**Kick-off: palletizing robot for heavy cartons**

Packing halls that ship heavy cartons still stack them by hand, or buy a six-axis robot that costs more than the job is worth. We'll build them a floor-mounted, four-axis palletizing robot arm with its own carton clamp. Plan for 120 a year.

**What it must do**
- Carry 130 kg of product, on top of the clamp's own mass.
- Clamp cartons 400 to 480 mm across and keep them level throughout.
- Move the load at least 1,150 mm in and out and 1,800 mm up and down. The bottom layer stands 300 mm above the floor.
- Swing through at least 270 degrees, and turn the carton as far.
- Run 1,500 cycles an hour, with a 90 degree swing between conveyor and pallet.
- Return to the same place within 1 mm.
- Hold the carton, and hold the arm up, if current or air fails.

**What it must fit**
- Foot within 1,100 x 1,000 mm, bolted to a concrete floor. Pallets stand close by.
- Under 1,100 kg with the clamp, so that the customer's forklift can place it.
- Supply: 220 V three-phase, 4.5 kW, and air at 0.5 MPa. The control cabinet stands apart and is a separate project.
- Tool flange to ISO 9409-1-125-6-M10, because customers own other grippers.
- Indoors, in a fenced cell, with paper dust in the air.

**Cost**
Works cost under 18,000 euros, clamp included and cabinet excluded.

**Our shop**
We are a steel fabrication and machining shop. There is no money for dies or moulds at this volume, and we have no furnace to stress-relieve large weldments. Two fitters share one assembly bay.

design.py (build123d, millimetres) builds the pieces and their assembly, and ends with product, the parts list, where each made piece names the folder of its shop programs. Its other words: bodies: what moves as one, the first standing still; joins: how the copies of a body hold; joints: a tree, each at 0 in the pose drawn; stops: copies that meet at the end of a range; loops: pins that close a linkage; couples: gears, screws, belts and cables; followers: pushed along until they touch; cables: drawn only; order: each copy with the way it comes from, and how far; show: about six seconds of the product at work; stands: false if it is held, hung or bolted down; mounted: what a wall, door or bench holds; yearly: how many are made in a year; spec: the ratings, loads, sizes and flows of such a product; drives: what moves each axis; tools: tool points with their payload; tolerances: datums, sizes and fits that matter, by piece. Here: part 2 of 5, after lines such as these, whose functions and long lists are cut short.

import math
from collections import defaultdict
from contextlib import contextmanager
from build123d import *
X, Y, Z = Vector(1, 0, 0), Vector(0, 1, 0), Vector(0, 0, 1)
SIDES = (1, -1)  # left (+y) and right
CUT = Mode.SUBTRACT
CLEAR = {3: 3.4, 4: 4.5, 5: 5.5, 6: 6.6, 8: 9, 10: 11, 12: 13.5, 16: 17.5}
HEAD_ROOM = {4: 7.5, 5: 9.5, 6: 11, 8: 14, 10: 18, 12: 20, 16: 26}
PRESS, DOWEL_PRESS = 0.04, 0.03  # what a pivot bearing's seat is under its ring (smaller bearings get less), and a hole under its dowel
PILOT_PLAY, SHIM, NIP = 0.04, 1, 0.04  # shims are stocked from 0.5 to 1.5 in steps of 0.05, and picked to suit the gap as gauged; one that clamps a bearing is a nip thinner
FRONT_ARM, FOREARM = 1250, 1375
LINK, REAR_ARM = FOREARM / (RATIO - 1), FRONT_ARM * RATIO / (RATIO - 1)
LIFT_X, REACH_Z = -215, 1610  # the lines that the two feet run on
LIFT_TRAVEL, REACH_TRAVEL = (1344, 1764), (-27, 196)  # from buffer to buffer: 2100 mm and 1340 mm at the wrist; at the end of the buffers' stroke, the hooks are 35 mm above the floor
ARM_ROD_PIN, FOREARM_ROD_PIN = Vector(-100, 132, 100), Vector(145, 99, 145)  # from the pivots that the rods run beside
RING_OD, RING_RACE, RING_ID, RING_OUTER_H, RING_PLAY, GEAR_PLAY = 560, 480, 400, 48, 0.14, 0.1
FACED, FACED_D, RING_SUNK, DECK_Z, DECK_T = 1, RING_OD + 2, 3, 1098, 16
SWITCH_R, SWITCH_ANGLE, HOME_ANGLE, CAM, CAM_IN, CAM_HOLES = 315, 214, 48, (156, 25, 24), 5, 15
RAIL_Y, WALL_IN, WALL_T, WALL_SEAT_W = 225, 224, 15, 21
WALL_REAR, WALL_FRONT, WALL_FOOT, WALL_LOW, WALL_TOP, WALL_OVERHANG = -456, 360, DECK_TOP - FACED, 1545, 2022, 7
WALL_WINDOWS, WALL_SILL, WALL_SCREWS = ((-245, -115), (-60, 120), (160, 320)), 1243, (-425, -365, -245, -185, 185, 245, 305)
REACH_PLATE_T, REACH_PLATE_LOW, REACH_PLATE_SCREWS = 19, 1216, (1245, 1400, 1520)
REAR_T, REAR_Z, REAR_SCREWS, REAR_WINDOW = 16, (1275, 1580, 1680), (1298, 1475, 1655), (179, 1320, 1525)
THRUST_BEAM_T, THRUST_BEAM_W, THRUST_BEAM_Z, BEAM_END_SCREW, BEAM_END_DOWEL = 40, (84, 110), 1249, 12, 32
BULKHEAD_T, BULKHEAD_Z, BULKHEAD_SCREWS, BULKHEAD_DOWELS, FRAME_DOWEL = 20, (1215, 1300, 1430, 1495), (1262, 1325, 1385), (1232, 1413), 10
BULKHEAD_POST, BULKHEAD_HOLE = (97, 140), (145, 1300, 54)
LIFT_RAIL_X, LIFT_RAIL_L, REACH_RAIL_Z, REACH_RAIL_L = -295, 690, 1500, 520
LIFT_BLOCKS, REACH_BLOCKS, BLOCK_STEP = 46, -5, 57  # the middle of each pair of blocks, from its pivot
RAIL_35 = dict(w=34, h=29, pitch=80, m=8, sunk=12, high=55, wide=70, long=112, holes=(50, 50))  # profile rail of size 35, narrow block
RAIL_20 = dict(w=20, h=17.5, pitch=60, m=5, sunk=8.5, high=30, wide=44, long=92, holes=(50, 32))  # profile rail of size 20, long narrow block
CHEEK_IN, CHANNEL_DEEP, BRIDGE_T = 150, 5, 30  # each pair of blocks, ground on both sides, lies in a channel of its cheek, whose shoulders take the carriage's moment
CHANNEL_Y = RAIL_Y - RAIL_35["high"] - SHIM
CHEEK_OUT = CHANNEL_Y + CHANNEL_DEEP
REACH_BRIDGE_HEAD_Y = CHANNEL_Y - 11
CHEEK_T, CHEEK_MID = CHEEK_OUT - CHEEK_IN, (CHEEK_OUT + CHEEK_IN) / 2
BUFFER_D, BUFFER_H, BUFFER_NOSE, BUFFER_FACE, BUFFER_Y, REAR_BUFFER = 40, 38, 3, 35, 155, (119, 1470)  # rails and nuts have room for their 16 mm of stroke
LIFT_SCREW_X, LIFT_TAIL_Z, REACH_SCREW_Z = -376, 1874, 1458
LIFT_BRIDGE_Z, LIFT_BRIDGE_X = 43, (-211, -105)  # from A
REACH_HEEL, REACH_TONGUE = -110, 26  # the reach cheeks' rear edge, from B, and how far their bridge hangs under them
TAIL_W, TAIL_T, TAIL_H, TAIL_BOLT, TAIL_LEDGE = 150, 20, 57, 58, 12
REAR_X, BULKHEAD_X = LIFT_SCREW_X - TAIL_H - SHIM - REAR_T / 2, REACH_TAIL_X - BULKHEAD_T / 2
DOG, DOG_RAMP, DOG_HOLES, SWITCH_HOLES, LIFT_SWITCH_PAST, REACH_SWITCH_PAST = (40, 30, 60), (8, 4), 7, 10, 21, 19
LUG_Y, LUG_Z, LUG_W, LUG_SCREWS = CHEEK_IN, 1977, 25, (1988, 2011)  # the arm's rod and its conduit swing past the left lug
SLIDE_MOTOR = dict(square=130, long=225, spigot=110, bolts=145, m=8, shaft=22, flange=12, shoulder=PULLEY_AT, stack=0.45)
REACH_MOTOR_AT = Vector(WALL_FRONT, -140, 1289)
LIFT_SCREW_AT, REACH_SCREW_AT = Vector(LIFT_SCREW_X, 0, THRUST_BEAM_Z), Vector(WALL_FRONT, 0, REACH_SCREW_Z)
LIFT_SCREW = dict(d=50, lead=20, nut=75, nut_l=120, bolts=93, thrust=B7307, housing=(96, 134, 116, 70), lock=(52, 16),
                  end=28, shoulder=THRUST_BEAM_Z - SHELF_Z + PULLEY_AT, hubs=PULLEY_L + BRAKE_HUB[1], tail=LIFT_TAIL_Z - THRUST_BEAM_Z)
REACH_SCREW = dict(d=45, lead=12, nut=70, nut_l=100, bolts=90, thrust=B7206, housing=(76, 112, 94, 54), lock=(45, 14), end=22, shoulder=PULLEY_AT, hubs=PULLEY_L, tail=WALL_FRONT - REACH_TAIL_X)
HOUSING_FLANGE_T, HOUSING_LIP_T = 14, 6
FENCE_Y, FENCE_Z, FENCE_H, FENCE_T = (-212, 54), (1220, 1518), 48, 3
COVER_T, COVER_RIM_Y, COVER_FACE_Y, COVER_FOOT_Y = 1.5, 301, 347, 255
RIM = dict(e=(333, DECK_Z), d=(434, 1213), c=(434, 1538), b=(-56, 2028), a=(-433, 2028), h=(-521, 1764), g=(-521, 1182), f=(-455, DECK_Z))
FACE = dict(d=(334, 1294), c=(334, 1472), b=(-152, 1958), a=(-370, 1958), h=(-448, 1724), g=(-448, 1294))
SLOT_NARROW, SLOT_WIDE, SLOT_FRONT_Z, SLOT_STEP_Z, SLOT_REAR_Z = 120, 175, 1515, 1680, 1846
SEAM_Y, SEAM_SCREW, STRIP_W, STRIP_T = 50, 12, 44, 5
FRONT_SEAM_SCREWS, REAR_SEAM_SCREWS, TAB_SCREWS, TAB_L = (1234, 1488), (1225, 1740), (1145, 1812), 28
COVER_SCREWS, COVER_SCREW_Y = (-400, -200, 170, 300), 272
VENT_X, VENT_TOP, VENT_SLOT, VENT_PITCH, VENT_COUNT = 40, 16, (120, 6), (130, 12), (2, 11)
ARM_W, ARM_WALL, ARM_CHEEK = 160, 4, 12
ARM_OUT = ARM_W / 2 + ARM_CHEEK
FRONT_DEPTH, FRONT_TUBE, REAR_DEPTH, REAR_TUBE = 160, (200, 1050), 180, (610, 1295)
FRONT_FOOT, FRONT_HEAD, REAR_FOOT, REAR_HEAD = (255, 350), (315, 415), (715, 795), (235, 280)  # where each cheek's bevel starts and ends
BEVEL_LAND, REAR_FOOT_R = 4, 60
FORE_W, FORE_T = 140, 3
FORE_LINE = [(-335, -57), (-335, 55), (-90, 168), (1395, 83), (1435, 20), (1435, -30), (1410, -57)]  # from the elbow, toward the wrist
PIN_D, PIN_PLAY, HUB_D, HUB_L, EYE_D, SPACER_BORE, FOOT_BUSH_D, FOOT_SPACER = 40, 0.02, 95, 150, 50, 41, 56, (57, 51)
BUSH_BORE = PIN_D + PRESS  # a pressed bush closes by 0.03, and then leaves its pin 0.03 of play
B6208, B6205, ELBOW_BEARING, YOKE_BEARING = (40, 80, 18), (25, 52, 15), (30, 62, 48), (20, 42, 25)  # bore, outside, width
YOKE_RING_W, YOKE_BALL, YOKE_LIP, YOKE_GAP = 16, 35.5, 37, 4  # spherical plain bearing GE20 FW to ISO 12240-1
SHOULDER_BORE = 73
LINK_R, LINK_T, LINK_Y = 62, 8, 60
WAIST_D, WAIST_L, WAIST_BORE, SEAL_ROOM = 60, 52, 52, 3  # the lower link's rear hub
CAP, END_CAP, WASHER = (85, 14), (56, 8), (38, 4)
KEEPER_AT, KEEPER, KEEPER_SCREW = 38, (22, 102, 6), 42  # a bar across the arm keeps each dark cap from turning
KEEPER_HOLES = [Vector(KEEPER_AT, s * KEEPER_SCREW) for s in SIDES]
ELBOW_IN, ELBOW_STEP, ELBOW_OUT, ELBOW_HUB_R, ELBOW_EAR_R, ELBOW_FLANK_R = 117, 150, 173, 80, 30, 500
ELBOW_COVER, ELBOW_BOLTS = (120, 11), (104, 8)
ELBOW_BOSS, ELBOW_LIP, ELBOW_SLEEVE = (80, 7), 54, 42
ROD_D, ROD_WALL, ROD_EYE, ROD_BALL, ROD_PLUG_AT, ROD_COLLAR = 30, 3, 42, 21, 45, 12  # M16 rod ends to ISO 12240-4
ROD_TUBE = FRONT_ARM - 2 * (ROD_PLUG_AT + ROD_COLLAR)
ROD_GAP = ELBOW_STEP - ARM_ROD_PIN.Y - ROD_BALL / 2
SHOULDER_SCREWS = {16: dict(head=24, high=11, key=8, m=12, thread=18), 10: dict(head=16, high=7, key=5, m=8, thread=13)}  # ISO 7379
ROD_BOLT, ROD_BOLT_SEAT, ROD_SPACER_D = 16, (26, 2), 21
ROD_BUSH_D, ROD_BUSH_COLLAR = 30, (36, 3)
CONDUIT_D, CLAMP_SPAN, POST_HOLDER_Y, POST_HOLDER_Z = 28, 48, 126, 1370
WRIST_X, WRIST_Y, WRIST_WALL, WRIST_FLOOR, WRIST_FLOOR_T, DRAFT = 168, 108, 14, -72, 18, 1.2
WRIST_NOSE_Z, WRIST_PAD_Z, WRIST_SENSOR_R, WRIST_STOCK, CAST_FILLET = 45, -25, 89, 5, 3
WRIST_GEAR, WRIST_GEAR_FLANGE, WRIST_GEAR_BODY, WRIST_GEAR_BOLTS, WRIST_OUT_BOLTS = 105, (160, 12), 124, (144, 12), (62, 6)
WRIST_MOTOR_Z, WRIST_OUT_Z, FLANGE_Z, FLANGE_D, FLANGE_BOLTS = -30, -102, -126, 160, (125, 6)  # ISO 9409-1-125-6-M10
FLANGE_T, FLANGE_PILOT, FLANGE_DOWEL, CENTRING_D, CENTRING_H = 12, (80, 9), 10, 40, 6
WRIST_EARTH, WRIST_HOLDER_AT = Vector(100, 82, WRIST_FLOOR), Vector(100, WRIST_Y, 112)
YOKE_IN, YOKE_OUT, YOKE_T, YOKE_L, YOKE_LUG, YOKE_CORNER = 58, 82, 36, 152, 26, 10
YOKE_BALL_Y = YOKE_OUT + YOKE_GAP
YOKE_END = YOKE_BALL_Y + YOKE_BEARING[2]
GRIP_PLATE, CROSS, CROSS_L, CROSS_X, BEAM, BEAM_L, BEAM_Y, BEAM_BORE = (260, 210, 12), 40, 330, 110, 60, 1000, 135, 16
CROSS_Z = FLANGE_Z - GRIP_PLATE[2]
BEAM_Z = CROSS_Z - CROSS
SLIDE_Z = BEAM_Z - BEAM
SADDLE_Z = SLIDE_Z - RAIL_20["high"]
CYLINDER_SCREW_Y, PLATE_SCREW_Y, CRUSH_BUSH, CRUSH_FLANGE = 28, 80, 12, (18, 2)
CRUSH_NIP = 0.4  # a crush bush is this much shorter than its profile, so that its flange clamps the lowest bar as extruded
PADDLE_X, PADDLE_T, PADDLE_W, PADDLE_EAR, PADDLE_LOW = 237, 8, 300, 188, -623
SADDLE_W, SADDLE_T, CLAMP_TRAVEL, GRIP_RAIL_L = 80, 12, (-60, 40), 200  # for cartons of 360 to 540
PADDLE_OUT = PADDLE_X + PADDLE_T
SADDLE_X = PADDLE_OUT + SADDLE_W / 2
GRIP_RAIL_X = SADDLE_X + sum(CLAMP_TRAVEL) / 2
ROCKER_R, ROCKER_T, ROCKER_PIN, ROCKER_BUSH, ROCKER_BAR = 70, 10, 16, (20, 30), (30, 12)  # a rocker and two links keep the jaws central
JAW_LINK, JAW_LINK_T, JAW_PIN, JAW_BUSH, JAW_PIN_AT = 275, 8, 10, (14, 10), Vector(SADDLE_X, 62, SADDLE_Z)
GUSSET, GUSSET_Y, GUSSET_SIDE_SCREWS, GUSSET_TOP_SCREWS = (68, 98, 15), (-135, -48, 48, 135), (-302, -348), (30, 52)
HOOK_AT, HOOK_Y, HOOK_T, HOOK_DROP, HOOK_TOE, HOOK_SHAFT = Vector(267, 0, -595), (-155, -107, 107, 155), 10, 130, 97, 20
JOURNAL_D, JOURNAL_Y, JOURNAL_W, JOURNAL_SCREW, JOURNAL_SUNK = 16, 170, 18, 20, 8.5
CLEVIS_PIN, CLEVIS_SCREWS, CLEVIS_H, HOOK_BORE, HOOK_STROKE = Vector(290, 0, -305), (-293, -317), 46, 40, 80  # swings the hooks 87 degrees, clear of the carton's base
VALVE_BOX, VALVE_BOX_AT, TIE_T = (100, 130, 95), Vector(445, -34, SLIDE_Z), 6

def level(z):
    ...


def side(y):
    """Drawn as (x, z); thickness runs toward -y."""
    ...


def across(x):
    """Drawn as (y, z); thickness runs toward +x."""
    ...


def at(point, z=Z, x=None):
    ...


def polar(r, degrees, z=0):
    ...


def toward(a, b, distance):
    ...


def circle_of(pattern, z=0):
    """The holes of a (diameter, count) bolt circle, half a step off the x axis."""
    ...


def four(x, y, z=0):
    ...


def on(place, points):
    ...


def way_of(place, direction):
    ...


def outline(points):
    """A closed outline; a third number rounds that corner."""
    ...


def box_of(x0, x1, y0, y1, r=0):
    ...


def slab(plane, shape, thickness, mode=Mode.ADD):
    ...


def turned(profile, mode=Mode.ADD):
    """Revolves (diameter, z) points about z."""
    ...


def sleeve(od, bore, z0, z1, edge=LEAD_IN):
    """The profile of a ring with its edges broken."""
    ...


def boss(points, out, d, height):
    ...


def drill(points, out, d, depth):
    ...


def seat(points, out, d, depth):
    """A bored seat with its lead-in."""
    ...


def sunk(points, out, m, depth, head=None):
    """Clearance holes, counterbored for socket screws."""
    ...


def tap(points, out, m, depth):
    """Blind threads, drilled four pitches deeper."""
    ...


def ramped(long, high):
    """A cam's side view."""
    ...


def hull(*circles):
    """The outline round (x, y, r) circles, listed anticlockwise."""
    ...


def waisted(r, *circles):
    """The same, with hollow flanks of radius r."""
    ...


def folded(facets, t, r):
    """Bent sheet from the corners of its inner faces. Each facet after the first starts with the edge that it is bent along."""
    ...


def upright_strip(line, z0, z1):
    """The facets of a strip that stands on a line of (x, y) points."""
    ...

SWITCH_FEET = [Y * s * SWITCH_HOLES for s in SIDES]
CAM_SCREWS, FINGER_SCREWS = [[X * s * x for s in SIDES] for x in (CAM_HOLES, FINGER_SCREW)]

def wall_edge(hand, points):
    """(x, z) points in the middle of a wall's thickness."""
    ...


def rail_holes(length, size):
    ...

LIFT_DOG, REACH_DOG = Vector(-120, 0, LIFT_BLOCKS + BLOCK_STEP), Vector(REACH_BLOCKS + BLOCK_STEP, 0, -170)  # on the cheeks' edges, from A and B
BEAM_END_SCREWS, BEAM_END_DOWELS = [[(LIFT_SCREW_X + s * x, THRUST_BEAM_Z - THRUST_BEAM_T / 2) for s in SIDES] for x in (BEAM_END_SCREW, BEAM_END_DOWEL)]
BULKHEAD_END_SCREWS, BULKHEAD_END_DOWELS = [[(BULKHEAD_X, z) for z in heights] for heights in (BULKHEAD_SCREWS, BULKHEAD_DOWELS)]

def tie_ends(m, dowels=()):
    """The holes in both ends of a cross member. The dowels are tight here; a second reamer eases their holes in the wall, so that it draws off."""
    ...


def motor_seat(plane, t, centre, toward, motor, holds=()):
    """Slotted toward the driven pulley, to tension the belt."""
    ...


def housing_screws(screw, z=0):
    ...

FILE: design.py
def make_thrust_beam():
    """Takes the lift screw's pull and the lift's lower buffers straight into both walls."""
    (end, middle), top = [w / 2 for w in THRUST_BEAM_W], LIFT_SCREW_AT
    flank = [(end, -WALL_IN), (end, -130, 20), (middle, -55, 20), (middle, 55, 20), (end, 130, 20), (end, WALL_IN)]
    with BuildPart() as part:
        slab(Plane.XY.moved(Pos(top)), flank + [(-p[0], *p[1:]) for p in flank[::-1]], -THRUST_BEAM_T)
        drill([top], Z, LIFT_SCREW["housing"][3], THRUST_BEAM_T)
        tap([top + p for p in housing_screws(LIFT_SCREW)], Z, 10, 25)
        tap([top + Y * s * BUFFER_Y for s in SIDES], Z, 8, 14)
        tie_ends(12, BEAM_END_DOWELS)
    return part.part


def make_rear_plate():
    """Its neck carries the lift screw's tail. The rear arm's cheeks swing between the neck and the two posts."""
    (low, sill, high), post, back = REAR_Z, REAR_WINDOW[0], across(REAR_X - REAR_T / 2)
    flank = [(WALL_IN, low), (WALL_IN, high), (post, high, 5), (post, sill, 20), (TAIL_W / 2, sill, 20), (TAIL_W / 2, LIFT_TAIL_Z + TAIL_T + 5, 5)]
    with BuildPart() as part:
        slab(back, flank + [(-p[0], *p[1:]) for p in flank[::-1]], REAR_T)
        slab(back, box_of(-REAR_WINDOW[0], *REAR_WINDOW, 50), REAR_T, CUT)
        drill([(back.origin.X, s * TAIL_BOLT, LIFT_TAIL_Z + TAIL_T / 2) for s in SIDES], -X, 10, REAR_T)
        tie_ends(8)
    return part.part


NECK_Z = REACH_SCREW_Z - TAIL_H - SHIM

def make_bulkhead():
    """Its neck carries the reach screw's tail, and its two posts take the carriage's rear buffers. The rear arm's cheeks swing between them."""
    (low, sill, shoulder, top), (inner, outer), back = BULKHEAD_Z, BULKHEAD_POST, across(BULKHEAD_X - BULKHEAD_T / 2)
    flank = [(WALL_IN, low), (WALL_IN, shoulder), (outer, shoulder, 8), (outer, top, 5), (inner, top, 5), (inner, sill, 10), (TAIL_W / 2, sill, 10), (TAIL_W / 2, NECK_Z)]
    with BuildPart() as part:
        slab(back, flank + [(-p[0], *p[1:]) for p in flank[::-1]], BULKHEAD_T)
        drill([(back.origin.X, s * BULKHEAD_HOLE[0], BULKHEAD_HOLE[1]) for s in SIDES], -X, BULKHEAD_HOLE[2], BULKHEAD_T)  # the cables run through the left one
        tap([(BULKHEAD_X, s * TAIL_BOLT, NECK_Z) for s in SIDES], Z, 10, 24)
        drill([(back.origin.X, POST_HOLDER_Y, POST_HOLDER_Z)], -X, 6, BULKHEAD_T)
        tie_ends(10, BULKHEAD_END_DOWELS)
    return part.part


def reach_plate_screws():
    return [p for hand in SIDES for p in wall_edge(hand, [(WALL_FRONT + REACH_PLATE_T, z) for z in REACH_PLATE_SCREWS])]


def make_reach_plate():
    back, half, t = across(WALL_FRONT), WALL_IN + WALL_T + 6, REACH_PLATE_T
    with BuildPart() as part:
        slab(back, [(-half, REACH_PLATE_LOW, 8), (half, REACH_PLATE_LOW, 8), (half, 1535, 8), (125, 1535), (115, 1528), (-115, 1528), (-125, 1535), (-half, 1535, 8)], t)
        slab(back, box_of(75, 205, WALL_SILL + 10, 1440, 30), t, CUT)
        drill([REACH_SCREW_AT], -X, REACH_SCREW["housing"][3], t)
        drill(on(at(REACH_SCREW_AT, -X, Y), housing_screws(REACH_SCREW)), -X, 10, t)
        drill([(WALL_FRONT, s * BUFFER_Y, REACH_RAIL_Z) for s in SIDES], -X, 8, t)
        drill(reach_plate_screws(), X, CLEAR[8], t)
        motor_seat(back, t, REACH_MOTOR_AT, REACH_SCREW_AT, SLIDE_MOTOR)
    return part.part


def make_belt_fence():
    """Two make a frame round the reach belt, which the cover closes to a gap of 7 mm."""
    y, z = (FENCE_Y[1] - FENCE_Y[0]) / 2, (FENCE_Z[1] - FENCE_Z[0]) / 2
    with BuildPart() as part:
        folded(upright_strip([(-y, -z), (-y, z), (y, z)], 0, FENCE_H), FENCE_T, FENCE_T)
    return part.part


def make_stop_lug():
    """The lift's upper stop: it holds the hooks off the floor if the carriage overruns. It is the brake on the screw that holds the arm if the belt fails."""
    with BuildPart() as part:
        slab(across(-LUG_W / 2), box_of(LUG_Y, WALL_IN, LUG_Z, WALL_TOP), LUG_W)
        tap([(0, WALL_IN, z) for z in LUG_SCREWS], Y, 10, 23)
        tap([(0, CHEEK_MID, LUG_Z)], -Z, 8, 14)
    return part.part


# ---- Carriages and their drives

def block_screws(size):
    return four(size["holes"][0] / 2, size["holes"][1] / 2, size["high"])


def cheek_screws(lift):
    """(x, z) from the pivot: of the screws into the blocks, and of those into the bridge."""
    steps = [(s * BLOCK_STEP + p.X, p.Y) for s in SIDES for p in block_screws(RAIL_35)]
    if lift:
        return [(LIFT_RAIL_X - LIFT_X + b, LIFT_BLOCKS + a) for a, b in steps], [(x, LIFT_BRIDGE_Z + BRIDGE_T / 2) for x in (-197, -168, -139)]
    return [(REACH_BLOCKS + a, REACH_RAIL_Z - REACH_Z + b) for a, b in steps], [(0, z) for z in (-100, -127, -156)]


def channel_place(hand, lift):
    """The middle of the floor of a cheek's channel: x along the rail, z toward the wall."""
    x, z, along = (LIFT_RAIL_X - LIFT_X, LIFT_BLOCKS, Z) if lift else (REACH_BLOCKS, REACH_RAIL_Z - REACH_Z, X)
    return at((x, hand * CHANNEL_Y, z), hand * Y, along)


def cheek(hand, lift):
    toe, crown, nose = THRUST_BEAM_Z + BUFFER_H - LIFT_TRAVEL[0], LUG_Z - BUFFER_H - LIFT_TRAVEL[1], WALL_FRONT - BUFFER_H - REACH_TRAVEL[1]
    if lift:
        rear, wing = LIFT_BRIDGE_X[0], LIFT_BRIDGE_Z + BRIDGE_T + 4
        shape = [(-185, toe, 5), (20, toe, 30), (53, -25, 30), (53, 35, 30), (-28, crown, 15), (LIFT_DOG.X, crown, 5), (LIFT_DOG.X, wing, 5), (rear, wing, 5), (rear, LIFT_BRIDGE_Z - 6, 10)]
    else:
        x, z = ARM_ROD_PIN.X, ARM_ROD_PIN.Z
        horn = [(x + 6, z + 24, 18), (x - 19, z + 17, 16)] if hand > 0 else [(-40, 58, 30)]
        shape = [(REACH_HEEL, REACH_DOG.Z, 5), (nose, REACH_DOG.Z, 5), (nose, -60, 20), (40, 58, 30), *horn, *[(x - 19, z - 25, 20)] * (hand > 0), (REACH_HEEL, 20 if hand > 0 else -60, 20)]
    blocks, bridge = cheek_screws(lift)
    inner, outer, channel = Y * hand * CHEEK_IN, Y * hand * CHEEK_OUT, (RAIL_35["wide"] + PILOT_PLAY) / 2
    with BuildPart() as part:
        slab(side(hand * CHEEK_IN), shape, -hand * CHEEK_T)
        slab(Plane(channel_place(hand, lift)), box_of(-REACH_RAIL_L / 2, REACH_RAIL_L / 2, -channel, channel), CHANNEL_DEEP, CUT)
        drill([inner], -hand * Y, SHOULDER_BORE, CHEEK_T)
        seat([inner], -hand * Y, B6208[1] - PRESS, B6208[2])
        drill([inner + (x, 0, z) for x, z in blocks], -hand * Y, CLEAR[8], CHEEK_T)
        drill([outer + (x, 0, z) for x, z in bridge], hand * Y, CLEAR[10], CHEEK_T)
        if not lift:  # these heads lie under the rail blocks
            sunk([outer + (x, 0, z) for x, z in bridge], hand * Y, 10, CHEEK_T, CHEEK_OUT - REACH_BRIDGE_HEAD_Y)
        if hand > 0:
            dog, out, run = (LIFT_DOG, -X, Z) if lift else (REACH_DOG, -Z, X)
            tap([dog + Y * CHEEK_MID + run * s * DOG_HOLES for s in SIDES], out, 5, 12)
        if hand > 0 and not lift:
            drill([outer + (ARM_ROD_PIN.X, 0, ARM_ROD_PIN.Z)], Y, ROD_BOLT, CHEEK_T)
    return part.part


def make_block_shim():
    """Between a cheek and its pair of blocks: it makes the carriage as wide as the rails stand."""
    long, wide = BLOCK_STEP + RAIL_35["holes"][0] / 2 + 12, RAIL_35["wide"] / 2 - 0.5
    with BuildPart() as part:
        slab(level(0), box_of(-long, long, -wide, wide, 3), SHIM)
        drill([(s * BLOCK_STEP + p.X, p.Y, 0) for s in SIDES for p in block_screws(RAIL_35)], -Z, CLEAR[8], SHIM)
    return part.part


def make_left_lift_cheek():
    return cheek(1, True)


def make_right_lift_cheek():
    return cheek(-1, True)


def make_left_reach_cheek():
    return cheek(1, False)


def make_right_reach_cheek():
    return cheek(-1, False)


def nut_screws(screw):
    return [polar(screw["bolts"] / 2, a + b) for a in (0, 180) for b in (-30, 0, 30)]


LIFT_NUT = at((LIFT_SCREW_X - LIFT_X, 0, LIFT_BRIDGE_Z + BRIDGE_T), Z, Y)  # from A
REACH_NUT = at((-BRIDGE_T / 2, 0, REACH_SCREW_Z - REACH_Z), -X, Y)  # from B
REAR_BUFFERS = [Vector(-BRIDGE_T / 2, s * REAR_BUFFER[0], REAR_BUFFER[1] - REACH_Z) for s in SIDES]


def make_lift_bridge():
    rear, front = LIFT_BRIDGE_X
    with BuildPart() as part:
        slab(level(LIFT_BRIDGE_Z), [(rear, -CHEEK_IN), (-125, -CHEEK_IN), (-125, -70, 20), (front, -45, 10), (front, 45, 10), (-125, 70, 20), (-125, CHEEK_IN), (rear, CHEEK_IN)], BRIDGE_T)
        seat([LIFT_NUT.position], Z, LIFT_SCREW["nut"], BRIDGE_T)
        drill(on(LIFT_NUT, nut_screws(LIFT_SCREW)), Z, 10, BRIDGE_T)
        for s in SIDES:
            tap([(x, s * CHEEK_IN, z) for x, z in cheek_screws(True)[1]], s * Y, 10, 24)
    return part.part


def make_reach_bridge():
    low, tip = REACH_DOG.Z, REACH_DOG.Z - REACH_TONGUE
    with BuildPart() as part:
        slab(across(-BRIDGE_T / 2), [(-CHEEK_IN, -85), (-CHEEK_IN, low), (-72, low, 20), (-42, tip, 10), (42, tip, 10), (72, low, 20), (CHEEK_IN, low), (CHEEK_IN, -85)], BRIDGE_T)
        seat([REACH_NUT.position], -X, REACH_SCREW["nut"], BRIDGE_T)
        drill(on(REACH_NUT, nut_screws(REACH_SCREW)), -X, 10, BRIDGE_T)
        tap(REAR_BUFFERS, -X, 8, 14)
        for s in SIDES:
            tap([(x, s * CHEEK_IN, z) for x, z in cheek_screws(False)[1]], s * Y, 10, 24)
    return part.part


def thrust_housing(screw):
    """It is tightened with the ball nut run up to it, and so takes the rails' line. The outer rings stand out of its flange, and its lip clamps them against the frame."""
    (body, flange, _, lip), t, bore, wide = screw["housing"], HOUSING_FLANGE_T, screw["thrust"][1] - PRESS / 2, 2 * screw["thrust"][2]
    deep, h = wide - SHIM - NIP, wide - SHIM + HOUSING_LIP_T
    with BuildPart() as part:
        turned([(bore + 1, 0), (flange - 1, 0), (flange, 0.5), (flange, t), (body, t), (body, h - 1), (body - 2, h), (lip, h), (lip, deep), (bore, deep), (bore, 0.5)])
        drill(housing_screws(screw, t), Z, CLEAR[10], t)
    return part.part


def make_lift_thrust_housing():
    return thrust_housing(LIFT_SCREW)


def make_reach_thrust_housing():
    return thrust_housing(REACH_SCREW)


def housing_shim(screw):
    """Under a thrust housing's flange: a nip thinner than the rings are gauged to stand out, so that they have no end float."""
    with BuildPart() as part:
        boss([(0, 0, 0)], Z, screw["housing"][1], SHIM)
        drill([(0, 0, 0)], -Z, screw["thrust"][1] + 0.4, SHIM)
        drill(housing_screws(screw), -Z, CLEAR[10], SHIM)
    return part.part


def make_lift_housing_shim():
    return housing_shim(LIFT_SCREW)


def make_reach_housing_shim():
    return housing_shim(REACH_SCREW)


def make_tail_housing():
    """Bored right through, so that the screw's tail floats either way; its foot is at y = -TAIL_H."""
    half, ledge = TAIL_W / 2, TAIL_LEDGE
    with BuildPart() as part:
        slab(level(0), [(-half, -TAIL_H), (half, -TAIL_H), (half, ledge), (42, ledge, 9), (36, 36, 10), (-36, 36, 10), (-42, ledge, 9), (-half, ledge)], TAIL_T)
        seat([(0, 0, 0)], -Z, B6205[1], TAIL_T)
        drill([(s * TAIL_BOLT, ledge, TAIL_T / 2) for s in SIDES], Y, CLEAR[10], TAIL_H + ledge)
    return part.part


def make_tail_shim():
    """Under a tail housing: it brings the screw into line with its rails."""
    with BuildPart() as part:
        slab(level(0), box_of(-TAIL_W / 2, TAIL_W / 2, -TAIL_T / 2, TAIL_T / 2, 2), SHIM)
        drill([X * s * TAIL_BOLT for s in SIDES], -Z, CLEAR[10], SHIM)
    return part.part


def make_dog():
    long, thick, tall = DOG
    with BuildPart() as part:
        slab(side(tall - CHEEK_T / 2), ramped(long, thick), tall)
        drill([(s * DOG_HOLES, 0, thick) for s in SIDES], Z, CLEAR[5], thick)
    return part.part


def make_base_dog():
    long, high, wide = CAM
    with BuildPart() as part:
        slab(side(wide / 2), ramped(long, high), wide)
        sunk([p + Z * high for p in CAM_SCREWS], Z, 5, high)
    return part.part


def ring(od, bore, length):
    with BuildPart() as part:
        turned(sleeve(od, bore, 0, length))
    return part.part


def make_shaft_washer():
    return ring(WASHER[0], CLEAR[8], WASHER[1])


# ---- Turret covers

def rim_point(corner, y):
    return Vector(RIM[corner][0], y, RIM[corner][1])


def face_point(corner, hand):
    return Vector(FACE[corner][0], hand * COVER_FACE_Y, FACE[corner][1])


def vent():
    """Cooling slots, too narrow for a finger."""
    top = Vector(VENT_X, COVER_FACE_Y, FACE["d"][1])
    down = Vector(VENT_X, COVER_RIM_Y, DECK_Z) - top
    with BuildSketch() as field:
        with Locations((0, VENT_TOP)), GridLocations(*VENT_PITCH, *VENT_COUNT, align=(Align.CENTER, Align.MIN)):
            SlotOverall(*VENT_SLOT)
    slab(Plane(top, x_dir=X, z_dir=X.cross(down)), field.sketch, COVER_T, CUT)


def cover_pan(hand):
    """The outer face with its six facets, and the foot that is screwed under the deck."""
    relief, y = 3, hand * COVER_RIM_Y
    base, facets = [], []
    for (p, q), (r, s) in zip(("dc", "cb", "ba", "ah", "hg", "gd"), ("dc", "cb", "ba", "ah", "hg", "fe")):
        a, b, far_a, far_b = face_point(p, hand), face_point(q, hand), rim_point(r, y), rim_point(s, y)
        root, (gap_a, gap_b) = [toward(a, b, relief), toward(b, a, relief)], [(b - a).normalized() * (0 if corner in "dg" else 0.3) for corner in (p, q)]
        base += root
        facets.append([*root, toward(b, far_b, relief) - gap_b, far_b - gap_b, far_a + gap_a, toward(a, far_a, relief) + gap_a])
    heel = facets[-1][3:5]
    foot = [*heel, *[Vector(p.X, hand * COVER_FOOT_Y, DECK_Z) for p in heel[::-1]]]
    with BuildPart() as part:
        folded([base, *facets, foot], COVER_T, 2)
        drill([(0, 0, DECK_Z + 1)], Z, RING_OD + 8, 3)
        drill([(x, hand * COVER_SCREW_Y, DECK_Z) for x in COVER_SCREWS], Z, CLEAR[6] + 1, COVER_T)
        if hand > 0:
            vent()
    return part.part


def on_slope(a, b, z, y):
    p, q = rim_point(a, y), rim_point(b, y)
    return p + (q - p) * ((z - p.Z) / (q.Z - p.Z))


def seam_screws(front):
    corner, y, heights = ("d", SEAM_Y, FRONT_SEAM_SCREWS) if front else ("g", -SEAM_Y, REAR_SEAM_SCREWS)
    return [Vector(RIM[corner][0], y + SEAM_SCREW, z) for z in heights]


def tab_place(front):
    """A seam screw on the slope under the front face, or over the rear face: z points out of the cover, and x across the seam."""
    (a, b), y, z = ("ed", SEAM_Y, TAB_SCREWS[0]) if front else ("ah", -SEAM_Y, TAB_SCREWS[1])
    return at(on_slope(a, b, z, y + SEAM_SCREW), Y.cross(rim_point(b, y) - rim_point(a, y)), Y)


def seam_holes(front):
    drill(seam_screws(front), -X if front else X, CLEAR[5] + 1, COVER_T)
    drill([tab_place(front).position], way_of(tab_place(front), -Z), CLEAR[5] + 1, COVER_T)


def front_band(hand):
    y, seam, narrow, wide = hand * COVER_RIM_Y, SEAM_Y + hand * 0.5, hand * SLOT_NARROW, hand * SLOT_WIDE
    face = [rim_point("d", seam), rim_point("d", y), rim_point("c", y), rim_point("c", narrow), on_slope("d", "c", SLOT_FRONT_Z, narrow), on_slope("d", "c", SLOT_FRONT_Z, seam)]
    slope = [rim_point("c", narrow), rim_point("c", y), rim_point("b", y), rim_point("b", wide), on_slope("c", "b", SLOT_STEP_Z, wide), on_slope("c", "b", SLOT_STEP_Z, narrow)]
    with BuildPart() as part:
        folded([face, slope, [rim_point("d", seam), rim_point("d", y), rim_point("e", y), rim_point("e", seam)]], COVER_T, 2)
        if hand > 0:
            seam_holes(True)
    return part.part


def rear_band(hand):
    y, seam, wide = hand * COVER_RIM_Y, -SEAM_Y + hand * 0.5, hand * SLOT_WIDE
    strip = lambda a, b, edge: [rim_point(a, edge), rim_point(a, y), rim_point(b, y), rim_point(b, edge)]
    slope = [*strip("h", "a", seam)[:3], rim_point("a", wide), on_slope("h", "a", SLOT_REAR_Z, wide), on_slope("h", "a", SLOT_REAR_Z, seam)]
    with BuildPart() as part:
        folded([strip("g", "h", seam), strip("g", "f", seam), slope, strip("a", "b", wide)], COVER_T, 2)
        if hand > 0:
            seam_holes(False)
    return part.part


def make_left_cover_pan():
    return cover_pan(1)


def make_right_cover_pan():
    return cover_pan(-1)


def make_left_front_band():
    return front_band(1)


def make_right_front_band():
    return front_band(-1)


def make_left_rear_band():
    return rear_band(1)


def make_right_rear_band():
    return rear_band(-1)


def corner_facet(corners, hand):
    """The plane of a triangle that closes a lower corner of the cover, and its points in that plane."""
    points = [face_point(corners[0], hand), *[rim_point(c, hand * COVER_RIM_Y) for c in corners]]
    plane = Plane(points[0], x_dir=points[1] - points[0], z_dir=(points[1] - points[0]).cross(points[2] - points[0]))
    return plane.offset(-COVER_T if plane.z_dir.Y * hand < 0 else 0), [tuple(plane.to_local_coords(p))[:2] for p in points]


def cover_corner(corners):
    with BuildPart() as part:
        slab(level(0), [(*p, 1) for p in corner_facet(corners, 1)[1]], COVER_T)
    return part.part


def make_front_cover_corner():
    return cover_corner("de")


def make_rear_cover_corner():
    return cover_corner("gf")


def seam_strip(heights):
    with BuildPart() as part:
        slab(across(0), box_of(-STRIP_W / 2, STRIP_W / 2, heights[0] - 14, heights[1] + 14, 3), STRIP_T)
        drill([(0, SEAM_SCREW, z) for z in heights], -X, 5, STRIP_T)
    return part.part


def make_front_seam_strip():
    return seam_strip(FRONT_SEAM_SCREWS)


def make_rear_seam_strip():
    return seam_strip(REAR_SEAM_SCREWS)


def make_seam_tab():
    with BuildPart() as part:
        slab(level(0), box_of(-STRIP_W / 2 - SEAM_SCREW, STRIP_W / 2 - SEAM_SCREW, -TAB_L / 2, TAB_L / 2, 3), -STRIP_T)
        drill([(0, 0, 0)], Z, 5, STRIP_T)
    return part.part


# ---- Arms

def arm_tube(depth, span):
    with BuildPart() as part:
        slab(across(span[0]), box_of(-ARM_W / 2, ARM_W / 2, -depth / 2, depth / 2, 2 * ARM_WALL), span[1] - span[0])
        slab(across(span[0]), box_of(ARM_WALL - ARM_W / 2, ARM_W / 2 - ARM_WALL, ARM_WALL - depth / 2, depth / 2 - ARM_WALL, ARM_WALL), span[1] - span[0], CUT)
    return part.part


def make_front_arm_tube():
    return arm_tube(FRONT_DEPTH, FRONT_TUBE)


def make_rear_arm_tube():
    return arm_tube(REAR_DEPTH, REAR_TUBE)


def tube_end(depth):
    y, z = ARM_W / 2 - ARM_WALL - 0.2, depth / 2 - ARM_WALL - 0.2
    with BuildPart() as part:
        slab(across(0), box_of(-y, y, -z, z, ARM_WALL), ARM_WALL)
        drill([(0, 0, 0)], -X, 7, ARM_WALL)  # vent
    return part.part


def make_front_tube_end():
    return tube_end(FRONT_DEPTH)


def make_rear_tube_end():
    return tube_end(REAR_DEPTH)


def arm_cheek(depth, bevel, pins=(0,), nose=None, keeper=False):
    """One side of a fork; it laps on the tube and is bevelled down to it."""
    half, (full, end) = depth / 2, bevel
    with BuildPart() as part:
        slab(level(0), hull((0, 0, nose), (pins[1], 0, half)) if nose else hull((0, 0, half), (half, 0, half)), ARM_CHEEK)
        slab(level(0), box_of(pins[-1], end, -half, half), ARM_CHEEK)
        slab(side(half), [(full, ARM_CHEEK), (end, BEVEL_LAND), (end, ARM_CHEEK)], depth, CUT)
        seat([(x, 0, ARM_CHEEK) for x in pins], Z, EYE_D, ARM_CHEEK)
        if keeper:
            drill(KEEPER_HOLES, -Z, 8, ARM_CHEEK)
    return part.part


def make_front_foot_cheek():
    return arm_cheek(FRONT_DEPTH, FRONT_FOOT)


def make_front_head_cheek():
    return arm_cheek(FRONT_DEPTH, FRONT_HEAD)


def make_front_keeper_cheek():
    return arm_cheek(FRONT_DEPTH, FRONT_HEAD, keeper=True)


def make_rear_foot_cheek():
    return arm_cheek(REAR_DEPTH, REAR_FOOT, (0, REAR_ARM - FRONT_ARM), REAR_FOOT_R)


def make_rear_head_cheek():
    return arm_cheek(REAR_DEPTH, REAR_HEAD)


def make_rear_keeper_cheek():
    return arm_cheek(REAR_DEPTH, REAR_HEAD, keeper=True)


def make_forearm_side():
    with BuildPart() as part:
        slab(side(0), [(*p, 2 * FORE_T) for p in FORE_LINE], FORE_T)
        drill([(x, 0, 0) for x in (-LINK, 0, FOREARM)], Y, HUB_D + 0.4, FORE_T)
    return part.part


def forearm_inside():
    """The forearm's outline, one wall thickness further in."""
    points = [Vector(p) for p in FORE_LINE]
    inward = [(b - a).normalized().cross(Z) for a, b in zip(points, points[1:] + points[:1])]
    return [p + (m + n) * (FORE_T / (1 + m.dot(n))) for p, m, n in zip(points, inward[-1:] + inward, inward)]


def forearm_skin(line):
    y = FORE_W / 2 - FORE_T
    with BuildPart() as part:
        folded([[(a.X, -y, a.Y), (a.X, y, a.Y), (b.X, y, b.Y), (b.X, -y, b.Y)] for a, b in zip(line, line[1:])], FORE_T, FORE_T)
    return part.part


def make_forearm_top():
    p = forearm_inside()
    return forearm_skin([(p[0] + p[1]) / 2, *p[1:5], (p[4] + p[5]) / 2])


def make_forearm_bottom():
    p = forearm_inside()
    return forearm_skin([(p[0] + p[1]) / 2, p[0], p[6], p[5], (p[4] + p[5]) / 2])


def make_pivot_hub():
    with BuildPart() as part:
        turned(sleeve(HUB_D, SHOULDER_BORE, -HUB_L / 2, HUB_L / 2))
        for s in SIDES:
            seat([Z * s * HUB_L / 2], s * Z, B6208[1] - PRESS, B6208[2])
    return part.part


def make_waisted_hub():
    """The lower link's rear hub. Its waist passes the lift screw when the reach carriage runs into its rear buffers."""
    with BuildPart() as part:
        turned(sleeve(HUB_D, WAIST_BORE, -HUB_L / 2, HUB_L / 2))
        turned(box_of(WAIST_D, HUB_D, -WAIST_L / 2, WAIST_L / 2), CUT)
        for s in SIDES:
            drill([Z * s * HUB_L / 2], s * Z, SHOULDER_BORE, B6208[2] + SEAL_ROOM)
            seat([Z * s * HUB_L / 2], s * Z, B6208[1] - PRESS, B6208[2])
    return part.part


def make_link_plate():
    with BuildPart() as part:
        slab(side(0), hull((0, 0, LINK_R), (LINK, 0, LINK_R)), LINK_T)
        drill([(x, 0, 0) for x in (0, LINK)], Y, HUB_D + 0.4, LINK_T)
    return part.part


def pivot_pin(half):
    """A little short of its stack, so that the caps clamp the inner rings."""
    with BuildPart() as part:
        turned(sleeve(PIN_D - PIN_PLAY, 0, 0.5 - half, half - 0.5, 1))
        for s in SIDES:
            tap([Z * s * (half - 0.5)], s * Z, 12, 28)
    return part.part


def make_foot_pin():
    return pivot_pin(CHEEK_IN + B6208[2])


def make_fork_pin():
    return pivot_pin(ARM_OUT)


def make_wrist_pin():
    return pivot_pin(WRIST_Y - END_CAP[1])


ELBOW_BEARING_Y, ELBOW_BOSS_Y = ELBOW_OUT - ELBOW_COVER[1] - ELBOW_BEARING[2], ELBOW_IN - ELBOW_BOSS[1]

def make_elbow_pin():
    d, stub, a, b, end = PIN_D - PIN_PLAY, ELBOW_BEARING[0] - PIN_PLAY / 2, 0.5 - ARM_OUT, ARM_OUT - 0.5, ELBOW_OUT - ELBOW_COVER[1] - 0.5
    with BuildPart() as part:
        turned([(0, a), (d - 2, a), (d, a + 1), (d, b - 1), (d - 2, b), (stub, b), (stub, end - 1), (stub - 2, end), (0, end)])
        tap([Z * a], -Z, 12, 28)
        tap([Z * end], Z, 8, 20)
    return part.part


def make_hub_spacer():
    """Its body centres it in the hub, so that the pin finds its bore; its ends bear on the inner rings only."""
    long, body = HUB_L - 2 * B6208[2], SHOULDER_BORE - 0.4
    half = [(SPACER_BORE, 1), (SPACER_BORE + 2, 0), (EYE_D, 0), (EYE_D, 3), (body - 2, 3), (body, 4)]
    with BuildPart() as part:
        turned(half + [(d, long - z) for d, z in half[::-1]])
    return part.part


def make_waist_spacer():
    """The waisted hub's bore keeps it near enough to the middle for the pin to find it."""
    return ring(EYE_D, SPACER_BORE, HUB_L - 2 * B6208[2])


def make_fork_bush():
    """Pressed through a cheek's eye until it meets the bearing, whatever width the fork was welded to."""
    return ring(EYE_D + PRESS, BUSH_BORE, ARM_OUT - HUB_L / 2)


def make_foot_bush():
    """Pressed into a cheek's eye on the bench; its head is faced to suit the carriage."""
    shank, head, long = EYE_D + PRESS, ARM_OUT - HUB_L / 2, CHEEK_IN - HUB_L / 2
    with BuildPart() as part:
        turned([(BUSH_BORE + 1, 0), (shank - 1, 0), (shank, 0.5), (shank, head), (FOOT_BUSH_D, head), (FOOT_BUSH_D, long - 0.5), (FOOT_BUSH_D - 1, long),
                (BUSH_BORE + 1, long), (BUSH_BORE, long - 0.5), (BUSH_BORE, 0.5)])
    return part.part


def make_rear_foot_spacer():
    """Rides on the ends of the two foot bushes."""
    return ring(*FOOT_SPACER, ARM_W)


def make_wrist_bush():
    return ring(EYE_D - 0.03, PIN_D, WRIST_Y - END_CAP[1] - HUB_L / 2)


def make_elbow_spacer():
    collar, long, bore = ELBOW_BOSS_Y - ARM_OUT - 3, ELBOW_BEARING_Y - ARM_OUT, ELBOW_BEARING[0] + 0.2
    with BuildPart() as part:
        turned([(bore + 1, 0), (69, 0), (70, 0.5), (70, collar), (ELBOW_SLEEVE, collar), (ELBOW_SLEEVE, long), (bore, long), (bore, 0.5)])
    return part.part


def make_pivot_cap():
    d, t = CAP
    with BuildPart() as part:
        turned([(CLEAR[12], 0), (d - 1, 0), (d, 0.5), (d, t - 3), (d - 6, t), (HEAD_ROOM[12] + 4, t), (HEAD_ROOM[12] + 4, t - 8), (CLEAR[12], t - 8)])
    return part.part


def make_dark_cap():
    wide, long, t = KEEPER
    with BuildPart() as part:
        add(make_pivot_cap())
        slab(level(0), box_of(KEEPER_AT - wide / 2 - 0.5, CAP[0], -long / 2, long / 2), t + 0.5, CUT)
    return part.part


def make_keeper():
    wide, long, t = KEEPER
    with BuildPart() as part:
        slab(level(0), box_of(KEEPER_AT - wide / 2, KEEPER_AT + wide / 2, -long / 2, long / 2, 6), t)
        drill(KEEPER_HOLES, -Z, CLEAR[8], t)
    return part.part


def make_end_cap():
    return ring(END_CAP[0], CLEAR[12], END_CAP[1])


ELBOW_COVER_PLACE = at(Y * (ELBOW_OUT - ELBOW_COVER[1]), Y) * Rot(0, 0, 180 / ELBOW_BOLTS[1])


def make_elbow_plate():
    rear, front = [Vector(p.X, ELBOW_OUT, p.Z) for p in (ARM_ROD_PIN, FOREARM_ROD_PIN)]
    with BuildPart() as part:
        slab(side(ELBOW_OUT), waisted(ELBOW_FLANK_R, (0, 0, ELBOW_HUB_R), (front.X, front.Z, ELBOW_EAR_R), (rear.X, rear.Z, ELBOW_EAR_R)), ELBOW_OUT - ELBOW_IN)
        boss([Y * ELBOW_IN], -Y, *ELBOW_BOSS)
        slab(side(ELBOW_STEP), [(-200, -150), (26, -150), (-62, 55, 20), (-75, 200), (-200, 200)], ELBOW_STEP - ELBOW_BOSS_Y, CUT)  # room for the arm's rod
        slab(side(ELBOW_OUT), [(-35, 66, 7), (42, 66, 7), (88, 112, 7), (-62, 102, 7)], 12, CUT)
        drill([Y * ELBOW_OUT], Y, ELBOW_LIP, ELBOW_OUT - ELBOW_BOSS_Y)
        drill([Y * ELBOW_OUT], Y, ELBOW_COVER[0], ELBOW_COVER[1])
        seat([Y * (ELBOW_OUT - ELBOW_COVER[1])], Y, ELBOW_BEARING[1] - PRESS / 2, ELBOW_BEARING[2])
        tap(on(ELBOW_COVER_PLACE, circle_of(ELBOW_BOLTS)), Y, 6, 14)
        seat([rear - Y * (ELBOW_OUT - ELBOW_STEP)], -Y, ROD_BUSH_D, ELBOW_OUT - ELBOW_STEP)
        drill([front], Y, ROD_BOLT, ELBOW_OUT - ELBOW_IN)
        drill([front], Y, *ROD_BOLT_SEAT)
    return part.part


def make_elbow_cover():
    with BuildPart() as part:
        turned(sleeve(ELBOW_COVER[0] - 0.2, WASHER[0] + 6, 0, ELBOW_COVER[1]))
        sunk(circle_of(ELBOW_BOLTS, ELBOW_COVER[1]), Z, 6, ELBOW_COVER[1])
    return part.part


def make_rod_tube():
    with BuildPart() as part:
        boss([(0, 0, 0)], Z, ROD_D, ROD_TUBE)
        drill([(0, 0, 0)], -Z, ROD_D - 2 * ROD_WALL, ROD_TUBE)
    return part.part


def make_rod_plug():
    spigot = ROD_D - 2 * ROD_WALL - 0.2
    with BuildPart() as part:
        turned([(16, -ROD_COLLAR), (ROD_D - 1, -ROD_COLLAR), (ROD_D, 0.5 - ROD_COLLAR), (ROD_D, 0), (spigot, 0), (spigot, 19), (spigot - 2, 20), (16, 20)])
    return part.part


def make_yoke_pin():
    d, length = YOKE_BEARING[0], YOKE_END - YOKE_IN
    with BuildPart() as part:
        turned([(0, -6), (d + 5, -6), (d + 6, -5.5), (d + 6, 0), (d - PIN_PLAY, 0), (d - PIN_PLAY, length - 1.5), (d - PIN_PLAY - 2, length - 0.5), (0, length - 0.5)])
        tap([Z * (length - 0.5)], Z, 8, 20)
    return part.part


def make_rod_spacer():
    return ring(ROD_SPACER_D, ROD_BOLT + 0.2, ROD_GAP)


def make_rod_bush():
    """Pressed into the elbow plate's thin ear: it spreads the arm rod's pull in the aluminium, and backs the screw as far as the ball."""
    (collar, t), shank, nose, long = ROD_BUSH_COLLAR, ROD_BUSH_D + PRESS, ROD_SPACER_D, ELBOW_OUT - ELBOW_STEP
    with BuildPart() as part:
        turned([(ROD_BOLT + 1, -ROD_GAP), (nose, -ROD_GAP), (nose, -t), (collar - 1, -t), (collar, 0.5 - t), (collar, 0), (shank, 0), (shank, long - 0.5), (shank - 1, long),
                (ROD_BOLT + 1, long), (ROD_BOLT, long - 0.5), (ROD_BOLT, 0.5 - ROD_GAP)])
    return part.part


def make_pin_washer():
    return ring(25, CLEAR[8], WASHER[1])


def make_yoke_spacer():
    return ring(26, YOKE_BEARING[0] + 0.2, YOKE_GAP)


def make_yoke():
    """The rod's lug clears the bracket's cheek when the forearm stands highest."""
    r, rod, back = YOKE_T / 2, FOREARM_ROD_PIN.Y, YOKE_L - YOKE_LUG
    with BuildPart() as part:
        slab(level(-r), [(-r, -YOKE_OUT), (100, -YOKE_OUT, 10), (YOKE_L, rod - 25), (YOKE_L, rod + 18, 3), (back, rod + 18, 3), (back, YOKE_OUT, 8.5), (-r, YOKE_OUT),
                         (-r, YOKE_IN), (70, YOKE_IN, 16), (70, -YOKE_IN, 16), (-r, -YOKE_IN)], YOKE_T)
        chamfer(part.edges().filter_by(Axis.Y).group_by(Axis.X)[0], YOKE_CORNER)
        for s in SIDES:
            drill([Y * s * YOKE_OUT], s * Y, YOKE_BEARING[0], YOKE_OUT - YOKE_IN)
        drill([(YOKE_L, rod, 0)], X, 16, YOKE_LUG)
    return part.part


# ---- Wrist

WRIST_EAR = Vector(FOREARM_ROD_PIN.X, 0, FOREARM_ROD_PIN.Z)
WRIST_PAD = Vector(WRIST_X + WRIST_Y + 6, 0, WRIST_PAD_Z)
WRIST_SENSOR, CARTON_SENSOR = at((WRIST_X, WRIST_SENSOR_R, WRIST_FLOOR), -Z, Y), at((-40, 78, CROSS_Z), -Z, -X)
WRIST_HOLDER, TOOL_DOWEL = at(WRIST_HOLDER_AT, (5, 0, -4), Y), X * FLANGE_BOLTS[0] / 2


def wrist_outside(stock=False):
    """The casting's outer body, with draft both ways from y = 0; stock is added under the floor."""
    low, nose, ear = WRIST_FLOOR - WRIST_STOCK, WRIST_X + WRIST_Y + 20, WRIST_EAR
    profile = outline([(-62, low, 55), (nose, low), (nose, WRIST_NOSE_Z - 20), (ear.X + 38, ear.Z - 15, 40), (ear.X + 20, ear.Z + 62, 32), (-62, 22, 50)])
    with BuildPart() as part:
        for s in SIDES:
            extrude(side(0) * profile, amount=WRIST_Y + 2, dir=s * Y, taper=DRAFT)
        slab(level(low - 10), hull((-200, 0, WRIST_Y), (WRIST_X, 0, WRIST_Y)), 400, Mode.INTERSECT)
        boss([WRIST_PAD], -X, 36, 16)
        fillet([e for e in part.edges(Select.LAST) if 17 < ((e @ 0.5) - WRIST_PAD).length < 24 and max((e @ 0).X, (e @ 0.5).X, (e @ 1).X) < WRIST_PAD.X - 1], CAST_FILLET)
        if not stock:
            slab(level(WRIST_FLOOR), box_of(-100, nose, -150, 150), -20, CUT)
    return part.part


def wrist_room(bore):
    """What the core leaves free: the room between the cheeks, less the floor and the bosses."""
    r = WRIST_Y - WRIST_WALL
    with BuildPart() as part:
        slab(level(WRIST_FLOOR - 40), hull((-200, 0, r), (WRIST_X, 0, r)), 400)
        slab(side(r), box_of(68, 300, WRIST_FLOOR - 40, WRIST_FLOOR + WRIST_FLOOR_T), 2 * r, CUT)
        for s in SIDES:
            for centre, d, inner in ((Vector(), 80, 82), (WRIST_EAR, 54, YOKE_OUT + 3)):
                with Locations(at(centre + Y * s * (r + 2), -s * Y)):
                    Cone(d / 2 + 3, d / 2, r + 2 - inner, align=(Align.CENTER, Align.CENTER, Align.MIN), mode=CUT)
        on_wall = lambda p: abs(math.hypot(max(p.X - WRIST_X, 0), p.Y) - r) < 0.01
        fillet([e for e in part.edges() if on_wall(e @ 0.5) and -50 < (e @ 0.5).X and WRIST_FLOOR - 30 < (e @ 0.5).Z < 250 and (e.geom_type != GeomType.LINE or (e @ 0.5).X < WRIST_X - 1)], CAST_FILLET)
        boss([(WRIST_X, 0, WRIST_FLOOR - 40)], Z, bore, 60)
    return part.part


def make_wrist_bracket():
    with BuildPart() as part:
        add(wrist_outside())
        add(wrist_room(WRIST_GEAR_BODY), mode=CUT)
        drill([p + X * WRIST_X for p in circle_of(WRIST_GEAR_BOLTS, WRIST_FLOOR)], -Z, 6, WRIST_FLOOR_T)
        for s in SIDES:
            drill([Y * s * WRIST_Y], s * Y, EYE_D, 30)
            drill([Y * s * WRIST_Y], s * Y, END_CAP[0] + 2, END_CAP[1])
            drill([WRIST_EAR + Y * s * WRIST_Y], s * Y, YOKE_LIP, 30)
            seat([WRIST_EAR + Y * s * WRIST_Y], s * Y, YOKE_BEARING[1] - PRESS / 2, WRIST_Y - YOKE_BALL_Y - (YOKE_BEARING[2] - YOKE_RING_W) / 2)
        tap([WRIST_PAD], X, 6, 12)
        drill([WRIST_HOLDER_AT], Y, 6, WRIST_WALL)
        drill([WRIST_EARTH], -Z, 6, WRIST_FLOOR_T)
        tap(on(WRIST_SENSOR, SWITCH_FEET), -Z, 4, 11)
    return part.part


def make_tool_flange():
    high, t, (pilot, deep) = WRIST_OUT_Z - FLANGE_Z, FLANGE_T, FLANGE_PILOT
    with BuildPart() as part:
        turned([(pilot + 1, 0), (FLANGE_D - 1, 0), (FLANGE_D, 0.5), (FLANGE_D, t - 0.5), (FLANGE_D - 1, t), (108, t), (108, high - 0.5), (107, high), (41, high), (40, high - 0.5), (40, deep), (pilot, deep), (pilot, 0.5)])
        sunk(circle_of(WRIST_OUT_BOLTS, deep), -Z, 8, high)  # the heads leave the recess free for the tool's spigot
        drill(circle_of(FLANGE_BOLTS), -Z, 10, t)
        drill([TOOL_DOWEL], -Z, FLANGE_DOWEL, t)
    return part.part


# ---- Carton clamp

def make_gripper_plate():
    long, wide, t = GRIP_PLATE
    with BuildPart() as part:
        slab(level(0), box_of(-long / 2, long / 2, -wide / 2, wide / 2, 10), t)
        seat([(0, 0, t)], Z, CENTRING_D, t)
        drill(circle_of(FLANGE_BOLTS, t), Z, CLEAR[10], t)
        drill(four(CROSS_X, CYLINDER_SCREW_Y, t), Z, CRUSH_FLANGE[0] + 1, t)  # clear of the heads of the cylinders' screws
        drill(four(CROSS_X, PLATE_SCREW_Y, t), Z, 8, t)
        drill([(-WRIST_SENSOR_R - 9, 0, t)], Z, 13, t)  # the wrist's home mark
        drill([TOOL_DOWEL], -Z, FLANGE_DOWEL - DOWEL_PRESS, t)
        drill([p - Z * CROSS_Z for p in on(CARTON_SENSOR, SWITCH_FEET)], -Z, 4, t)
    return part.part


def make_centring_ring():
    shank, spigot, bore, low = CENTRING_D + PRESS, FLANGE_PILOT[0] - PILOT_PLAY, CENTRING_D - 10, 1 - GRIP_PLATE[2]
    with BuildPart() as part:
        turned([(bore + 1, low), (shank - 1, low), (shank, low + 0.5), (shank, 0), (spigot, 0), (spigot, CENTRING_H - 1), (spigot - 2, CENTRING_H), (bore + 1, CENTRING_H), (bore, CENTRING_H - 0.5), (bore, low + 0.5)])
    return part.part


def slotted_section(size):
    """Aluminium profile with a slot 8 in each face."""
    h, core = size / 2, size / 2 - 12
    void = (h - 9.5, h - 2.5) if size < 50 else (13.5, h - 3)
    with BuildSketch() as sketch:
        RectangleRounded(size, size, 3)
        Circle(3.4 if size < 50 else BEAM_BORE / 2, mode=CUT)
        for k in range(4):
            slot = [(h + 1, 4.1), (h - 4, 4.1), (h - 4, 8.5), (core + 4, 8.5), (core, 4.5)]
            add(outline(slot + [(x, -y) for x, y in slot[::-1]]), rotation=90 * k, mode=CUT)
            add(outline(box_of(*void, *void, 1.5)), rotation=90 * k, mode=CUT)
    return sketch.sketch


CROSS_HOLES = [s * x for s in SIDES for x in (CYLINDER_SCREW_Y, PLATE_SCREW_Y, BEAM_Y)]
BEAM_TOP_HOLES = [s * CROSS_X for s in SIDES]
BEAM_RAIL_HOLES = [s * (GRIP_RAIL_X + x) for s in SIDES for x in rail_holes(GRIP_RAIL_L, RAIL_20)]
BEAM_TIE_HOLES, BEAM_BAR_HOLES = [VALVE_BOX_AT.X + s * 35 for s in SIDES], [s * 8 for s in SIDES]


def make_cross_profile():
    with BuildPart() as part:
        slab(across(-CROSS_L / 2), slotted_section(CROSS), CROSS_L)
        drill([(x, 0, CROSS / 2) for x in CROSS_HOLES], Z, CRUSH_BUSH, CROSS)
    return part.part


def make_crush_bush():
    """Keeps a screw from squashing the profile's slots."""
    (flange, t), d, end = CRUSH_FLANGE, CRUSH_BUSH - 0.2, CRUSH_NIP - CROSS
    with BuildPart() as part:
        turned([(CLEAR[8], end), (d - 0.6, end), (d, end + 0.3), (d, 0), (flange, 0), (flange, t - 0.3), (flange - 0.6, t), (CLEAR[8], t)])
    return part.part


def make_beam():
    with BuildPart() as part:
        slab(across(-BEAM_L / 2), slotted_section(BEAM), BEAM_L)
        drill([(x, 0, BEAM / 2) for x in BEAM_TOP_HOLES], Z, 8, BEAM / 2)
        drill([(x, 0, -BEAM / 2) for x in BEAM_RAIL_HOLES + BEAM_TIE_HOLES + BEAM_BAR_HOLES], -Z, 5, BEAM / 2)
    return part.part


def make_saddle():
    with BuildPart() as part:
        slab(level(SADDLE_Z), box_of(PADDLE_OUT, PADDLE_OUT + SADDLE_W, -CROSS_L / 2, CROSS_L / 2, 3), -SADDLE_T)
        drill([(SADDLE_X + p.X, s * BEAM_Y + p.Y, SADDLE_Z) for s in SIDES for p in block_screws(RAIL_20)], Z, CLEAR[5], SADDLE_T)
        sunk([(PADDLE_OUT + x, y, SADDLE_Z) for x in GUSSET_TOP_SCREWS for y in GUSSET_Y], Z, 5, SADDLE_T)
        sunk([(SADDLE_X, s * 16, SADDLE_Z - SADDLE_T) for s in SIDES], -Z, 6, SADDLE_T)
        drill([JAW_PIN_AT], Z, SHOULDER_SCREWS[JAW_PIN]["m"], SADDLE_T)
    return part.part


ROCKER_BAR_Z, JAW_SPAN = SLIDE_Z - ROCKER_BAR[1], math.hypot(JAW_PIN_AT.X, JAW_PIN_AT.Y)
ROCKER_AT = math.degrees(math.atan2(JAW_PIN_AT.Y, JAW_PIN_AT.X) + math.acos((ROCKER_R**2 + JAW_SPAN**2 - JAW_LINK**2) / (2 * ROCKER_R * JAW_SPAN)))
ROCKER_END = polar(ROCKER_R, ROCKER_AT, SADDLE_Z)


def rocker_bar_screws():
    return [Vector(x, s * BEAM_Y, ROCKER_BAR_Z) for x in BEAM_BAR_HOLES for s in SIDES]


def make_rocker_bar():
    wide, t = ROCKER_BAR
    with BuildPart() as part:
        slab(level(ROCKER_BAR_Z), box_of(-wide / 2, wide / 2, -CROSS_L / 2, CROSS_L / 2), t)
        drill(rocker_bar_screws(), -Z, CLEAR[5], t)
        drill([Z * ROCKER_BAR_Z], -Z, SHOULDER_SCREWS[ROCKER_PIN]["m"], t)
    return part.part


def make_rocker():
    with BuildPart() as part:
        for s in SIDES:
            slab(level(0), hull((0, 0, 20), (s * ROCKER_R, 0, 11)), -ROCKER_T)
        drill([(0, 0, 0)], Z, ROCKER_BUSH[0] - DOWEL_PRESS, ROCKER_T)
        drill([X * s * ROCKER_R for s in SIDES], Z, SHOULDER_SCREWS[JAW_PIN]["m"], ROCKER_T)
    return part.part


def make_jaw_link():
    with BuildPart() as part:
        slab(level(-JAW_LINK_T / 2), hull((0, 0, 12), (JAW_LINK, 0, 12)), JAW_LINK_T)
        drill([(x, 0, JAW_LINK_T / 2) for x in (0, JAW_LINK)], Z, JAW_BUSH[0] - DOWEL_PRESS, JAW_LINK_T)
    return part.part


PUSH_Z, PUSH_T = BEAM_Z - 38.5, 20


def make_push_lug():
    with BuildPart() as part:
        slab(across(SADDLE_X - PUSH_T / 2), [(-25, SADDLE_Z), (25, SADDLE_Z), (25, PUSH_Z + 16, 14), (-25, PUSH_Z + 16, 14)], PUSH_T)
        drill([(SADDLE_X + PUSH_T / 2, 0, PUSH_Z)], X, CLEAR[10], PUSH_T)
        tap([(SADDLE_X, s * 16, SADDLE_Z) for s in SIDES], -Z, 6, 14)
    return part.part


def make_gusset():
    (wide, high, t), top = GUSSET, SADDLE_Z - SADDLE_T
    with BuildPart() as part:
        slab(side(t / 2), [(PADDLE_OUT, top), (PADDLE_OUT + wide, top), (PADDLE_OUT + wide, top - 12), (PADDLE_OUT + 8, top - high), (PADDLE_OUT, top - high)], t)
        tap([(PADDLE_OUT + x, 0, top) for x in GUSSET_TOP_SCREWS], Z, 5, 12)
        tap([(PADDLE_OUT, 0, z) for z in GUSSET_SIDE_SCREWS], -X, 6, 14)
    return part.part


def paddle_screws():
    return [Vector(PADDLE_X, y, z) for y in GUSSET_Y for z in GUSSET_SIDE_SCREWS] + [Vector(PADDLE_X, 0, z) for z in CLEVIS_SCREWS]


def journal_screws(x):
    return [Vector(x, s * (JOURNAL_Y + JOURNAL_W / 2), HOOK_AT.Z + k * JOURNAL_SCREW) for s in SIDES for k in SIDES]
